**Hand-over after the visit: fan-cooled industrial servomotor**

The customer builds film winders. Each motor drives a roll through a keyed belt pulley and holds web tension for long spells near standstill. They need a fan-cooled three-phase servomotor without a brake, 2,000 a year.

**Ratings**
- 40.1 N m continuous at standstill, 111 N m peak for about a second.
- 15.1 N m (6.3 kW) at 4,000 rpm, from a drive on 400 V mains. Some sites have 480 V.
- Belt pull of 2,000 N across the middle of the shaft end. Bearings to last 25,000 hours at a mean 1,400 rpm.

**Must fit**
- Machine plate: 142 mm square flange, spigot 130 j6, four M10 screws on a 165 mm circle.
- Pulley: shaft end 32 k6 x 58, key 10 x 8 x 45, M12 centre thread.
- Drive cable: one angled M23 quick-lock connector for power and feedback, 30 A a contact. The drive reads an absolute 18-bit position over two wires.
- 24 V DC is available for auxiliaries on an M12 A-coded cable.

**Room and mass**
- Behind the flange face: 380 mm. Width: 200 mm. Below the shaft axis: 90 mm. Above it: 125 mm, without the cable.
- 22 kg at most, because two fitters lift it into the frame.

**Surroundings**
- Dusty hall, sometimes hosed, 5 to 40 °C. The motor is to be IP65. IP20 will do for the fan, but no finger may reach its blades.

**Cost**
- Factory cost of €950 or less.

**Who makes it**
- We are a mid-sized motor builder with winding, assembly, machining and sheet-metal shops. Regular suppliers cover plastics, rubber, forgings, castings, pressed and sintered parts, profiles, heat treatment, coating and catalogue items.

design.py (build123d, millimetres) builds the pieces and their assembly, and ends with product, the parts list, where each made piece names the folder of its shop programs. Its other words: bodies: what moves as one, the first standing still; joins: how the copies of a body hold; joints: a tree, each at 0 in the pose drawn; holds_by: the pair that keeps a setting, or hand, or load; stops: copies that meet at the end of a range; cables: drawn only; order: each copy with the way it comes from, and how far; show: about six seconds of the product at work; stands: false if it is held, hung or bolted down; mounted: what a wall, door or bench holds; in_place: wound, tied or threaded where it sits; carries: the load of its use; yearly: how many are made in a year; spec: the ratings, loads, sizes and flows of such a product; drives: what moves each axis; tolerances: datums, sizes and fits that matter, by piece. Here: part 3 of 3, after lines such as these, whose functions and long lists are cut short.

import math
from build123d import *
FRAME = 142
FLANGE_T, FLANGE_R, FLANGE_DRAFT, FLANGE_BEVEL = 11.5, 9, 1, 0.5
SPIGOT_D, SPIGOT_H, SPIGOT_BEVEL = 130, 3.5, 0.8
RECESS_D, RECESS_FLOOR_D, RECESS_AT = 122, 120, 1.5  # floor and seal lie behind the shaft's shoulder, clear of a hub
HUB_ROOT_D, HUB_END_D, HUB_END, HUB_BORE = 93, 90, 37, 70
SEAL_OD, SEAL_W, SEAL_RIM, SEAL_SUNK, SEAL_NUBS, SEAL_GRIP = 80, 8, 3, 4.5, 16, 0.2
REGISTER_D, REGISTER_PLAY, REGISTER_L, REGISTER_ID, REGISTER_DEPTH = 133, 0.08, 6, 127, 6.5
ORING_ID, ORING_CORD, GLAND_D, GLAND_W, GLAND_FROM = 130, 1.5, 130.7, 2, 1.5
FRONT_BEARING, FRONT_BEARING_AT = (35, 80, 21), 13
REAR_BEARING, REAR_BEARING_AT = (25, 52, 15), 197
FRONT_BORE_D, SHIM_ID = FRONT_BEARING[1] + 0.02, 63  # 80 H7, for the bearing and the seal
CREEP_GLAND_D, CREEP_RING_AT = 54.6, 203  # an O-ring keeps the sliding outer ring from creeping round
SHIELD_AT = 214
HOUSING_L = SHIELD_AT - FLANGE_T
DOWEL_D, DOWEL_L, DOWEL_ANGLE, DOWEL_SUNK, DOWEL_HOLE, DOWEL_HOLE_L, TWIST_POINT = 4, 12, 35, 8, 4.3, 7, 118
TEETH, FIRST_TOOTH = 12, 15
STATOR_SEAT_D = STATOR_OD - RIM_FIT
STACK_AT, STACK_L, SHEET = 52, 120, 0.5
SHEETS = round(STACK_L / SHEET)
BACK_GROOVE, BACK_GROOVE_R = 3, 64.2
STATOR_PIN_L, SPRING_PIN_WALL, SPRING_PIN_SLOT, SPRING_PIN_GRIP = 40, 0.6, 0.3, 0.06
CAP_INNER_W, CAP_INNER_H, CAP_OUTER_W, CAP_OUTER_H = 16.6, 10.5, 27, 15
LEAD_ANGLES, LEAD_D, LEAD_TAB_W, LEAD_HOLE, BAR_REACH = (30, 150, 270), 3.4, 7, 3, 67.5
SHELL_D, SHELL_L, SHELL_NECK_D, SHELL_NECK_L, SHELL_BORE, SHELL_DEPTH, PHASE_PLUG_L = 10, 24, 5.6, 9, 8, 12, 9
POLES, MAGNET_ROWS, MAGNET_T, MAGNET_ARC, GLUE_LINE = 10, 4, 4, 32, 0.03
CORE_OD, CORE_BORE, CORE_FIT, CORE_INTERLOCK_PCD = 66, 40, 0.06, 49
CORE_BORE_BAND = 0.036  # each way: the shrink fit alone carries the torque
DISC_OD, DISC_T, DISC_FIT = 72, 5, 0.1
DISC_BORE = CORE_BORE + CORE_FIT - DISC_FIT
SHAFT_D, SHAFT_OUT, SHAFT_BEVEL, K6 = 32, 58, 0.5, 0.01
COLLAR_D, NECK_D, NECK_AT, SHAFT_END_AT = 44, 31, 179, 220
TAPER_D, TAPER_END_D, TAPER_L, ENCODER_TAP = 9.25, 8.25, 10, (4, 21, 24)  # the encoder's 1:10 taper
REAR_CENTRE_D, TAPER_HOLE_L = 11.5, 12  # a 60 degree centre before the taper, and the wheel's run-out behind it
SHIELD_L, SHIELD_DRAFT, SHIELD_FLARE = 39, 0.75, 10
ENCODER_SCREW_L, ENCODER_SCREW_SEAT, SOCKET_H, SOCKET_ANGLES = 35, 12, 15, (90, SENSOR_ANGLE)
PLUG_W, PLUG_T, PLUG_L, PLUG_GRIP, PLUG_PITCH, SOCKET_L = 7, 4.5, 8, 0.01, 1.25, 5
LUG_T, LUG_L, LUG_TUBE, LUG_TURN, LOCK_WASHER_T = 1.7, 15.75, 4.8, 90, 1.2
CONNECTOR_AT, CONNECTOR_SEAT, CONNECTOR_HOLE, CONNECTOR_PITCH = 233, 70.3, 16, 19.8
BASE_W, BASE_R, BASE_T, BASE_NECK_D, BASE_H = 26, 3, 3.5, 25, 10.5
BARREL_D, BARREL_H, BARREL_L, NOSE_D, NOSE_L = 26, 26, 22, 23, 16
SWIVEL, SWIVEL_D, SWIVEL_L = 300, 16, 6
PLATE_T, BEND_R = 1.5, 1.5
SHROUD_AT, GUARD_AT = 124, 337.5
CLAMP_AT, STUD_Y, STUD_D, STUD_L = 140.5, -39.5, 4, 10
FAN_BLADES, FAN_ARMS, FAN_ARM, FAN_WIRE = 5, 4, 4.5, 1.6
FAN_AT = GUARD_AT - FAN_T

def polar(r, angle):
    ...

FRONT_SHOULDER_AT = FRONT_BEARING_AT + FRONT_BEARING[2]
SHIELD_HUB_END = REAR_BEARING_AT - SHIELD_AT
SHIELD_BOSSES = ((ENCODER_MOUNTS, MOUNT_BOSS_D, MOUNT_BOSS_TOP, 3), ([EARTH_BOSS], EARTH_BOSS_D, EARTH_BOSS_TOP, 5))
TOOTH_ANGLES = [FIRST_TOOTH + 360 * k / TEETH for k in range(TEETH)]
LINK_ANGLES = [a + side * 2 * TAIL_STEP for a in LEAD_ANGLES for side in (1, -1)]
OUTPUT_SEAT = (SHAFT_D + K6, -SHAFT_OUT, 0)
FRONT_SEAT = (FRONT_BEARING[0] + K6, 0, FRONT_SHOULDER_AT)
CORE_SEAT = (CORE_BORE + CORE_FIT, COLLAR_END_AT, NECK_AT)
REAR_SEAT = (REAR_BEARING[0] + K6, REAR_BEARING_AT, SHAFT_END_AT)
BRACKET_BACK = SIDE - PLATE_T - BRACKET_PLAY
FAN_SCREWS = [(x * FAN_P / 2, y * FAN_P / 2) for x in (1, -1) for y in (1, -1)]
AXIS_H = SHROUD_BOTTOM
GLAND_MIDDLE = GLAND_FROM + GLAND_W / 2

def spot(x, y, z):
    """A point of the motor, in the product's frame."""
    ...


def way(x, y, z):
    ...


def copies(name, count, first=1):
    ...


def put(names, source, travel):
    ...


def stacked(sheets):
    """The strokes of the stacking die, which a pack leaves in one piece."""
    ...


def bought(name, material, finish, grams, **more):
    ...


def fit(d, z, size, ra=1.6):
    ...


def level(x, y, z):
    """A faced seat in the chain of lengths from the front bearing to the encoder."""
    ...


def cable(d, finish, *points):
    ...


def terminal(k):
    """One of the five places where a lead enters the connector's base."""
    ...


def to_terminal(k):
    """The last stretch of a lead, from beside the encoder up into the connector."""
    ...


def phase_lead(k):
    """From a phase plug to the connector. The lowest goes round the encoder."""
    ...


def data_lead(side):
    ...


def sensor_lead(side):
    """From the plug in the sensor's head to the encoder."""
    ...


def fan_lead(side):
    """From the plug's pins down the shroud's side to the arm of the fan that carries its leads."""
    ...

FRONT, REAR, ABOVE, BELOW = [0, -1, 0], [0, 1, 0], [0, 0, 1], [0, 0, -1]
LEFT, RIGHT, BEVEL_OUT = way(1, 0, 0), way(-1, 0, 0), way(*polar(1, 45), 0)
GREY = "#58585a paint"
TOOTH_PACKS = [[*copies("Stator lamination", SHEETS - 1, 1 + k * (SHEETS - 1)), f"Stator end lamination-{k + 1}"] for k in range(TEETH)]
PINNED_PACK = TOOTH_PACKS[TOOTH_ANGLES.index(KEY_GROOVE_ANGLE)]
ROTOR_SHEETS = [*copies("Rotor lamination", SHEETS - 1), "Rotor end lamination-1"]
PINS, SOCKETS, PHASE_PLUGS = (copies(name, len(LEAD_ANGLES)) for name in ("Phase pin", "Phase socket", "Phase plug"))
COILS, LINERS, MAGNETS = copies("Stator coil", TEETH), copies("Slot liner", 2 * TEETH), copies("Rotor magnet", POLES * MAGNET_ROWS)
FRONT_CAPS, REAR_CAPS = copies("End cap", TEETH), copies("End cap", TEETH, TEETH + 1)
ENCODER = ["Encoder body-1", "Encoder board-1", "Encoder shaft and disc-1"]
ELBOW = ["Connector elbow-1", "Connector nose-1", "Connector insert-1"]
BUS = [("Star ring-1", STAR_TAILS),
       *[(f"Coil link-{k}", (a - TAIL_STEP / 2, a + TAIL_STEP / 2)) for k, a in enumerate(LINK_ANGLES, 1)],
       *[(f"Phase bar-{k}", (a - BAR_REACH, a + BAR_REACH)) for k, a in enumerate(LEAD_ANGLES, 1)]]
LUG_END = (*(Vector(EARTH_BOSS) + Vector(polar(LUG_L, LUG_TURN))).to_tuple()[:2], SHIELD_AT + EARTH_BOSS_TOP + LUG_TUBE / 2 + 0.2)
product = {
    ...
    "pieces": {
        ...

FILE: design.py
        "Earth screw": {"bought": "ISO4762 M5x12", "finish": "zinc steel"},
        "Earth washer": {"bought": "ISO7089 M5", "finish": "zinc steel"},
        "Earth lock washer": bought("spring lock washer M5, DIN 127 B, 5.1 x 9.2 x 1.2", "zinc steel", "zinc steel", 0.36),
        "Encoder screw, thread lock": {"bought": f"ISO4762 M4x{ENCODER_SCREW_L}"},
        "Encoder mount screw, thread lock": {"bought": "ISO7380 M3x8", "finish": "zinc steel"},
        "Connector screw": {"bought": "ISO7380 M3x8", "finish": "zinc steel"},
        "Cover screw": {"bought": "ISO7380 M4x10", "finish": "zinc steel"},
        "Plate screw": {"bought": "ISO7380 M4x8", "finish": "zinc steel"},
        "Shroud screw, thread lock": {"bought": "ISO7380 M4x8", "finish": "zinc steel"},
        "Bracket screw, thread lock": {"bought": "ISO7380 M4x8", "finish": "zinc steel"},
        "Fan screw": {"bought": "ISO7380 M4x14", "finish": "zinc steel"},
        "Fan nut": {"bought": "ISO10511 M4", "finish": "zinc steel"},
        "Clinch nut": {"bought": "CLINCH M4", "finish": "zinc steel"},
        "Bracket stud": {"bought": f"STUD M4x{STUD_L}", "finish": "zinc steel"},
        "Plate stud": {"bought": f"STUD M4x{STUD_L}", "finish": GREY},
        "Plate nut": {"bought": "ISO10511 M4", "finish": "zinc steel"},
        "Shroud washer": {"bought": "ISO7089 M4", "finish": "zinc steel"},
        "Shroud nut": {"bought": "ISO10511 M4", "finish": "zinc steel"},
        "Dowel": {"bought": f"ISO2338 {DOWEL_D}x{DOWEL_L}"},
        "Stator pin": bought(f"slotted spring pin ISO 8752 {BACK_GROOVE} x {STATOR_PIN_L}", "spring steel", "blackened spring steel", 1.4),
    },
    "bodies": {
        "frame": ["Flange-1"],
        "rotor": ["Shaft-1", "Key-1", *copies("Balancing disc", 2), *ROTOR_SHEETS, *MAGNETS, "Bandage-1", "Front bearing inner ring-1", "Rear bearing inner ring-1",
                  "Shaft circlip-1", "Encoder shaft and disc-1", "Encoder screw, thread lock-1"],
        "fan rotor": ["Fan rotor-1"],
        "elbow": ELBOW,
    },
    "joins": [
        *[[sheet, following, "press"] for pack in (*TOOTH_PACKS, ROTOR_SHEETS) for sheet, following in zip(pack, pack[1:])],  # the interlocks
        [PINNED_PACK[SHEETS // 2], "Housing-1", "press"],  # one shrink fit, made at 150 C, round the closed ring of all twelve packs
        ["Stator pin-1", PINNED_PACK[SHEETS // 6], "press"],
        *[[sheet, "Shaft-1", "press"] for sheet in ROTOR_SHEETS],  # the pack is shrunk on at 300 C
        *[[disc, "Shaft-1", "press"] for disc in copies("Balancing disc", 2)],  # shrunk on warm
        *[[magnet, ROTOR_SHEETS[round((k // POLES + 0.5) * SHEETS / MAGNET_ROWS)], "glue"] for k, magnet in enumerate(MAGNETS)],
        *[["Bandage-1", magnet, "glue"] for magnet in MAGNETS],
        *[["Potting-1", wetted, "glue"] for wetted in ("Housing-1", "Bus carrier-1", "Temperature sensor-1", *COILS, *FRONT_CAPS, *REAR_CAPS,
                                                       *[bar for bar, _ in BUS], *copies("Bus insulator", len(LEAD_ANGLES)), *copies("Tooth retainer", 2),
                                                       *[pack[-1] for pack in TOOTH_PACKS])],
        *[[pin, f"Phase bar-{k}", "solder"] for k, pin in enumerate(PINS, 1)],
        ["Front bearing outer ring-1", "Flange-1", "glue"],  # retaining compound, against creep in the warm flange
        *[[bar, COILS[int(a % 360 // (360 / TEETH))], "solder"] for bar, tails in BUS for a in tails],
        ["Key-1", "Shaft-1", "press"], ["Front bearing inner ring-1", "Shaft-1", "press"], ["Rear bearing inner ring-1", "Shaft-1", "press"],
        ["Shaft circlip-1", "Shaft-1", "snap"], ["Bore circlip-1", "Flange-1", "snap"], ["Shaft seal-1", "Flange-1", "press"],
        *[[dowel, "Housing-1", "press"] for dowel in copies("Dowel", 2)], ["Label-1", "Housing-1", "glue"],
        ["Encoder board-1", "Encoder body-1", "glue"], ["Fan plug insert-1", "Fan plug shell-1", "press"],  # both come fitted in their units
        # plugs are pushed in and pulled out by hand
        *[[plug, "Encoder body-1", "press"] for plug in copies("Signal plug", 2)], ["Signal plug-3", "Temperature sensor-1", "press"],
        *[[plug, socket, "press"] for plug, socket in zip(PHASE_PLUGS, SOCKETS)],
        # clinch nuts and studs go into the bare sheet, before it is coated
        *[[nut, "Shroud-1", "press"] for nut in copies("Clinch nut", 2)],
        *[[stud, "Top plate-1", "press"] for stud in copies("Plate stud", 2)],
        *[[nut, "Guard plate-1", "press"] for nut in copies("Clinch nut", 2, 3)],
        *[[f"Bracket stud-{k}", f"Shroud bracket-{k}", "press"] for k in (1, 2)],
    ],
    "joints": [
        {"name": "shaft", "type": "hinge", "on": "frame", "moves": "rotor", "at": spot(0, 0, FRONT_BEARING_AT), "axis": FRONT},
        {"name": "fan", "type": "hinge", "on": "frame", "moves": "fan rotor", "at": spot(0, 0, FAN_AT), "axis": REAR},
        {"name": "swivel", "type": "hinge", "on": "frame", "moves": "elbow", "at": spot(0, CONNECTOR_SEAT + BASE_H, CONNECTOR_AT), "axis": ABOVE,
         "range": [-SWIVEL / 2, SWIVEL / 2], "holds_by": ["Connector elbow-1", "Connector base-1"]},
    ],
    "stops": [{"joint": "swivel", "at": end * SWIVEL / 2, "between": ["Connector elbow-1", "Connector base-1"]} for end in (-1, 1)],
    # 80 turns a phase and magnets 4 thick give 1.45 N m/A with the magnets at 120 C: 40.1 N m at 27.6 A, 111 N m at 92 A (670 kA/m against
    # magnets that bear 770 at 140 C), and 15.1 N m at 4,000 rpm from 360 V. Standstill torque is rated at a creeping speed, which shares the
    # current among the phases and the connector's 30 A contacts. The same motor wound for 39.8 A needs an M40 connector.
    # The fan turns whenever its own 24 V is on; no controller drives it
    "drives": [
        {"joint": "shaft", "by": ["Stator coil-1", "Rotor magnet-1"], "rated": 40.1, "peak": 111, "speed": 4000 * 6, "brake": False},  # rated at standstill
    ],

    # Rails, all from the drive's cabinet, which also holds the fuses, the overload trip and the stop circuit:
    #   three phases, to 480 V, 27.6 A lasting, 92 A for a second: connector -> leads U, V, W of 4 mm2 -> plugs and pins -> phase bars -> coils and links -> star ring
    #   protective earth: connector -> lead of 4 mm2 -> earth terminal on a spot-faced, masked boss of the rear shield -> its bare seat -> housing
    #   encoder supply and data, 7 to 12 V, 0.15 A: connector -> pair -> encoder; the PT1000 in the winding -> pair -> encoder
    #   24 V DC, 0.28 A: fan plug -> two leads -> fan
    "cables": [
        cable(LEAD_D, "black rubber", *phase_lead(0)),
        cable(LEAD_D, "brown rubber", *phase_lead(1)),
        cable(LEAD_D, "grey rubber", *phase_lead(2)),
        cable(LEAD_D, "#9bbf2a plastic", (LUG_END, (*polar(1, LUG_TURN), 0)), ((-34, 18, terminal(4)[2] - 2), (0.42, 0.9, 0.1)), *to_terminal(4)),
        *[cable(1.2, colour, *data_lead(side)) for colour, side in (("blue rubber", 1), ("white rubber", -1))],
        *[cable(1, colour, *sensor_lead(side)) for colour, side in (("red rubber", 1), ("white rubber", -1))],
        *[cable(FAN_WIRE, colour, *fan_lead(side)) for colour, side in (("red rubber", 1), ("black rubber", -1))],
    ],
    "order": [
        # each tooth is capped, lined and wound by itself; then the twelve are closed to a ring, the last one slid in endwise
        *[{"group": f"tooth {k + 1}", "steps": [
            *stacked(TOOTH_PACKS[k]), put(FRONT_CAPS[k], FRONT, 8), put(REAR_CAPS[k], REAR, 8),
            put(LINERS[2 * k], way(*polar(1, a + 90), 0), 12), put(LINERS[2 * k + 1], way(*polar(1, a - 90), 0), 12),
            {"put": [COILS[k]], "in_place": "wound"}]} for k, a in enumerate(TOOTH_ANGLES)],
        {"group": "stator", "steps": [
            {"put": ["@tooth 1"]}, *[put(f"@tooth {k}", way(*polar(1, a + 45), 0), 8) for k, a in enumerate(TOOTH_ANGLES[1:-1], 2)],
            put(f"@tooth {TEETH}", REAR, STACK_L + 2 * CAP_OUTER_H),
            put("Stator pin-1", FRONT, STATOR_PIN_L + 2), put("Tooth retainer-1", FRONT, CAP_OUTER_H), put("Tooth retainer-2", REAR, CAP_OUTER_H),
            put("Bus carrier-1", REAR, 15),
            put(["Star ring-1", *copies("Coil link", len(LINK_ANGLES))], REAR, 12),
            *[put(f"{name}-{k}", REAR, 12) for k in (1, 2, 3) for name in ("Bus insulator", "Phase bar")],
            *[put([pin, socket], REAR, 12) for pin, socket in zip(PINS, SOCKETS)], put("Temperature sensor-1", REAR, 20)]},
        {"group": "rotor core", "steps": stacked(ROTOR_SHEETS)},
        {"group": "rotor", "steps": [
            {"put": ["Shaft-1"]},
            put("Balancing disc-1", REAR, 176), put("@rotor core", REAR, 170),
            *[put(magnet, way(*polar(1, 360 * k / POLES), 0), 5) for k, magnet in enumerate(MAGNETS)],
            put("Balancing disc-2", REAR, 50),  # it closes on the pack or the magnets, whichever is longer
            {"put": ["Bandage-1"], "in_place": "wound"},
            put(["Rear bearing inner ring-1", "Rear bearing outer ring-1"], REAR, 25)]},
        {"group": "front end", "steps": [
            {"put": ["Flange-1"]},
            put(["Front bearing inner ring-1", "Front bearing outer ring-1"], FRONT, 38), put("Shim ring-1", FRONT, 20), put("Bore circlip-1", FRONT, 20),
            put("@rotor", REAR, 95), put("Shaft circlip-1", FRONT, 75), put("Housing O-ring-1", REAR, 210)]},
        {"group": "rear end", "steps": [{"put": ["Rear shield-1"]}, put("Wave spring-1", FRONT, 20), put("Creep O-ring-1", FRONT, 10), put("Housing O-ring-2", FRONT, 16)]},
        {"group": "cover", "steps": [{"put": ["Rear cover-1"]}, put("Housing O-ring-3", FRONT, 6)]},
        {"group": "guard", "steps": [
            {"put": ["Guard plate-1"]}, put("Clinch nut-3", RIGHT, 5), put("Clinch nut-4", LEFT, 5),
            put(["Fan frame-1", "Fan rotor-1"], FRONT, 20), put(copies("Fan screw", 4), REAR, 16),
            *[{"put": [f"Fan nut-{k}"], "path": [[0, -9, 0], way(x / 4, y / 4, 0)]} for k, (x, y) in enumerate(FAN_SCREWS, 1)],
            put("Fan grille-1", FRONT, 5), put(copies("Fan screw", 4, 5), FRONT, 16),
            *[{"put": [f"Fan nut-{k}"], "path": [[0, 9, 0], way(x / 4, y / 4, 0)]} for k, (x, y) in enumerate(FAN_SCREWS, 5)]]},
        {"group": "lid", "steps": [{"put": ["Top plate-1"]}, put(copies("Plate stud", 2), ABOVE, 12)]},
        {"group": "fan unit", "steps": [
            {"put": ["Shroud-1"]}, put(copies("Clinch nut", 2), BELOW, 5),
            put("@lid", ABOVE, 12), put(copies("Plate nut", 2), BELOW, 9), put(copies("Plate screw", 2), ABOVE, 10),
            put(["Fan plug shell-1", "Fan plug insert-1"], BEVEL_OUT, 14), put("Fan plug nut-1", [-v for v in BEVEL_OUT], 12),
            put("@guard", REAR, 46), put("Plate screw-3", LEFT, 10), put("Plate screw-4", RIGHT, 10)]},
        *[{"group": f"bracket {k}", "steps": [{"put": [f"Shroud bracket-{k}"]}, put(f"Bracket stud-{k}", source, 12)]} for k, source in ((1, RIGHT), (2, LEFT))],
        {"put": ["Housing-1"]},
        put("@stator", REAR, 180),
        {"put": ["Potting-1"], "in_place": "poured"},  # the mandrel's lid holds the four sockets upright
        put("Dowel-1", REAR, 10), put("Dowel-2", FRONT, 10),
        put("@front end", FRONT, 212), put(copies("Flange screw", 4), FRONT, 30),
        put("@rear end", REAR, 26), put(copies("Shield screw", 4), REAR, 55),
        put(ENCODER, REAR, 45), put(["Encoder screw, thread lock-1", *copies("Encoder mount screw, thread lock", 2)], REAR, 55),
        put("Earth terminal-1", REAR, 32), put("Earth washer-1", REAR, 30), put("Earth lock washer-1", REAR, 30), put("Earth screw-1", REAR, 42),
        put("Connector O-ring-1", ABOVE, 5), put("Connector base-1", ABOVE, 10), put(copies("Connector screw", 4), ABOVE, 16),
        put(ELBOW, ABOVE, 10),  # the connector is sold in one piece, its screws captive under the flutes
        *[put(f"Signal plug-{k}", way(*polar(1, a), 0), SOCKET_L + 2) for k, a in enumerate(SOCKET_ANGLES, 1)],
        put("Signal plug-3", REAR, SOCKET_L + 2), put(PHASE_PLUGS, REAR, SHELL_DEPTH + 2),  # the connector's plugs pass its hole one by one
        put("@cover", REAR, 10), put(copies("Cover screw", 4), REAR, 10),
        put("Shaft seal-1", FRONT, 68), put("Key-1", ABOVE, 8), put("Label-1", ABOVE, 3),
        put("@bracket 1", LEFT, 15), put("@bracket 2", RIGHT, 15), put(copies("Bracket screw, thread lock", 4), BELOW, 10),
        {"put": ["@fan unit"], "path": [[0, 40, 0], [0, 0, 4.5], [0, 100, 0]]},  # lifted, so that the tabs pass over the rear shield; then its slots find the studs
        put(copies("Shroud screw, thread lock", 4), ABOVE, 10),
        put("Shroud washer-1", LEFT, 8), put("Shroud washer-2", RIGHT, 8), put("Shroud nut-1", LEFT, 8), put("Shroud nut-2", RIGHT, 8),
    ],
    "show": [
        {"move": {"swivel": SWIVEL / 2}, "seconds": 0.8},
        {"move": {"swivel": 0}, "seconds": 0.8},
        {"move": {"shaft": 90, "fan": 720}, "seconds": 0.8},
        {"move": {"shaft": -90, "fan": 1440}, "seconds": 0.8},
        {"move": {"shaft": 1440, "fan": 4320}, "seconds": 3, "steady": True},
    ],
    "tolerances": {
        # The faced seats and the taper's gauge depth put the encoder within 0.35 of its place; the warm housing adds 0.14
        "Flange": {"general": "ISO 2768-mK", "datums": [[0, FRAME / 2 - 2, 0], [SPIGOT_D / 2, 0, -SPIGOT_H / 2]],
                   "features": [fit(SPIGOT_D, -SPIGOT_H / 2, "js6"), fit(FRONT_BORE_D, FRONT_SHOULDER_AT - 5, [-0.02, 0.01]),
                                fit(FRONT_BORE_D, RECESS_AT + SEAL_W / 2, [-0.02, 0.026]), fit(REGISTER_D - REGISTER_PLAY, FLANGE_T + GLAND_FROM / 2, "js7"),
                                fit(GLAND_D, FLANGE_T + GLAND_MIDDLE, "h9"), level(0, FRAME / 2 - 2, FLANGE_T), level(HUB_BORE / 2 + 2, 0, FRONT_SHOULDER_AT)]},
        "Housing": {"general": "ISO 2768-mK", "datums": [[0, FRAME / 2 - 2, 0], [REGISTER_D / 2, 0, REGISTER_L / 2]],
                    "features": [fit(REGISTER_D, REGISTER_L / 2, "H7"), fit(REGISTER_D, HOUSING_L - REGISTER_L / 2, "H7"), fit(STATOR_SEAT_D, HOUSING_L / 2, "JS7"),
                                 level(0, FRAME / 2 - 2, HOUSING_L)]},
        "Rear shield": {"general": "ISO 2768-mK", "datums": [[0, FRAME / 2 - 2, 0], [(REGISTER_D - REGISTER_PLAY) / 2, 0, -GLAND_FROM / 2]],
                        "features": [fit(REGISTER_D - REGISTER_PLAY, -GLAND_FROM / 2, "js7"), fit(REAR_BEARING[1], SHIELD_HUB_END + 10, "H7"),
                                     fit(REGISTER_D, SHIELD_L - REGISTER_L / 2, "H7"), fit(GLAND_D, -GLAND_MIDDLE, "h9"), fit(CREEP_GLAND_D, CREEP_RING_AT - SHIELD_AT, "JS9"),
                                     *[level(x + d / 3, y, top) for places, d, top, _ in SHIELD_BOSSES for x, y in places]]},
        "Rear cover": {"general": "ISO 2768-mK", "datums": [[0, FRAME / 2 - 2, 0], [(REGISTER_D - REGISTER_PLAY) / 2, 0, -GLAND_FROM / 2]],
                       "features": [fit(REGISTER_D - REGISTER_PLAY, -GLAND_FROM / 2, "js7"), fit(GLAND_D, -GLAND_MIDDLE, "h9")]},
        "Shaft": {"general": "ISO 2768-mK", "datums": [[(FRONT_BEARING[0] + COLLAR_D) / 4, 0, FRONT_SHOULDER_AT], [FRONT_SEAT[0] / 2, 0, FRONT_BEARING_AT + 5]],
                  "features": [*[fit(d, (start + end) / 2, "js6", ra=0.4) for d, start, end in (OUTPUT_SEAT, FRONT_SEAT, CORE_SEAT, REAR_SEAT)],
                               {**fit(0, SHAFT_END_AT - TAPER_L / 2, [-0.01, 0.01], ra=0.4), "position": 0.02},  # the encoder's taper, by its axis
                               level(REAR_CENTRE_D / 2 + 2, 0, SHAFT_END_AT)]},
        **{sheet: {"datums": [[0, (CORE_BORE + CORE_OD) / 4, 0], [CORE_BORE / 2, 0, SHEET / 2]],
                   "features": [{"at": [CORE_BORE / 2, 0, SHEET / 2], "size": [-CORE_BORE_BAND, CORE_BORE_BAND]}]} for sheet in ("Rotor lamination", "Rotor end lamination")},
        "Balancing disc": {"general": "ISO 2768-mK", "datums": [[0, (DISC_BORE + DISC_OD) / 4, DISC_T], [DISC_BORE / 2, 0, DISC_T / 2]],
                           "features": [fit(DISC_BORE, DISC_T / 2, "JS7")]},
    },
    "stands": False,
    "mounted": ["Flange-1"],
    # 2,000 N at the middle of the shaft end gives the front bearing 30,000 hours at a mean 1,400 rpm; at a steady 4,000 rpm that life goes with 1,400 N
    "carries": [{"on": ["Shaft-1"], "newtons": 2000}],
    "spec": {
        "size": [2 * (BRACKET_BACK - PLATE_T + STUD_L), SHAFT_OUT + GUARD_AT + PLATE_T + 2.2, AXIS_H + CONNECTOR_SEAT + BARREL_H + BARREL_D / 2],
        "grams": 19500, "volts": 400, "watts": 6300, "rpm": 4000, "celsius": [5, 40],
        "ip": 20,  # that of the fan unit; the motor inside it is sealed for IP65
        "mates": [["Flange-1", "PCD 165"], ["Shaft-1", "M12"]],
        "loads": [{"joint": "shaft", "newton_metres": 111}, {"on": "Shaft-1", "newtons": 2000, "way": [0, 0, -1], "at": spot(0, 0, -SHAFT_OUT / 2)}],
    },
}
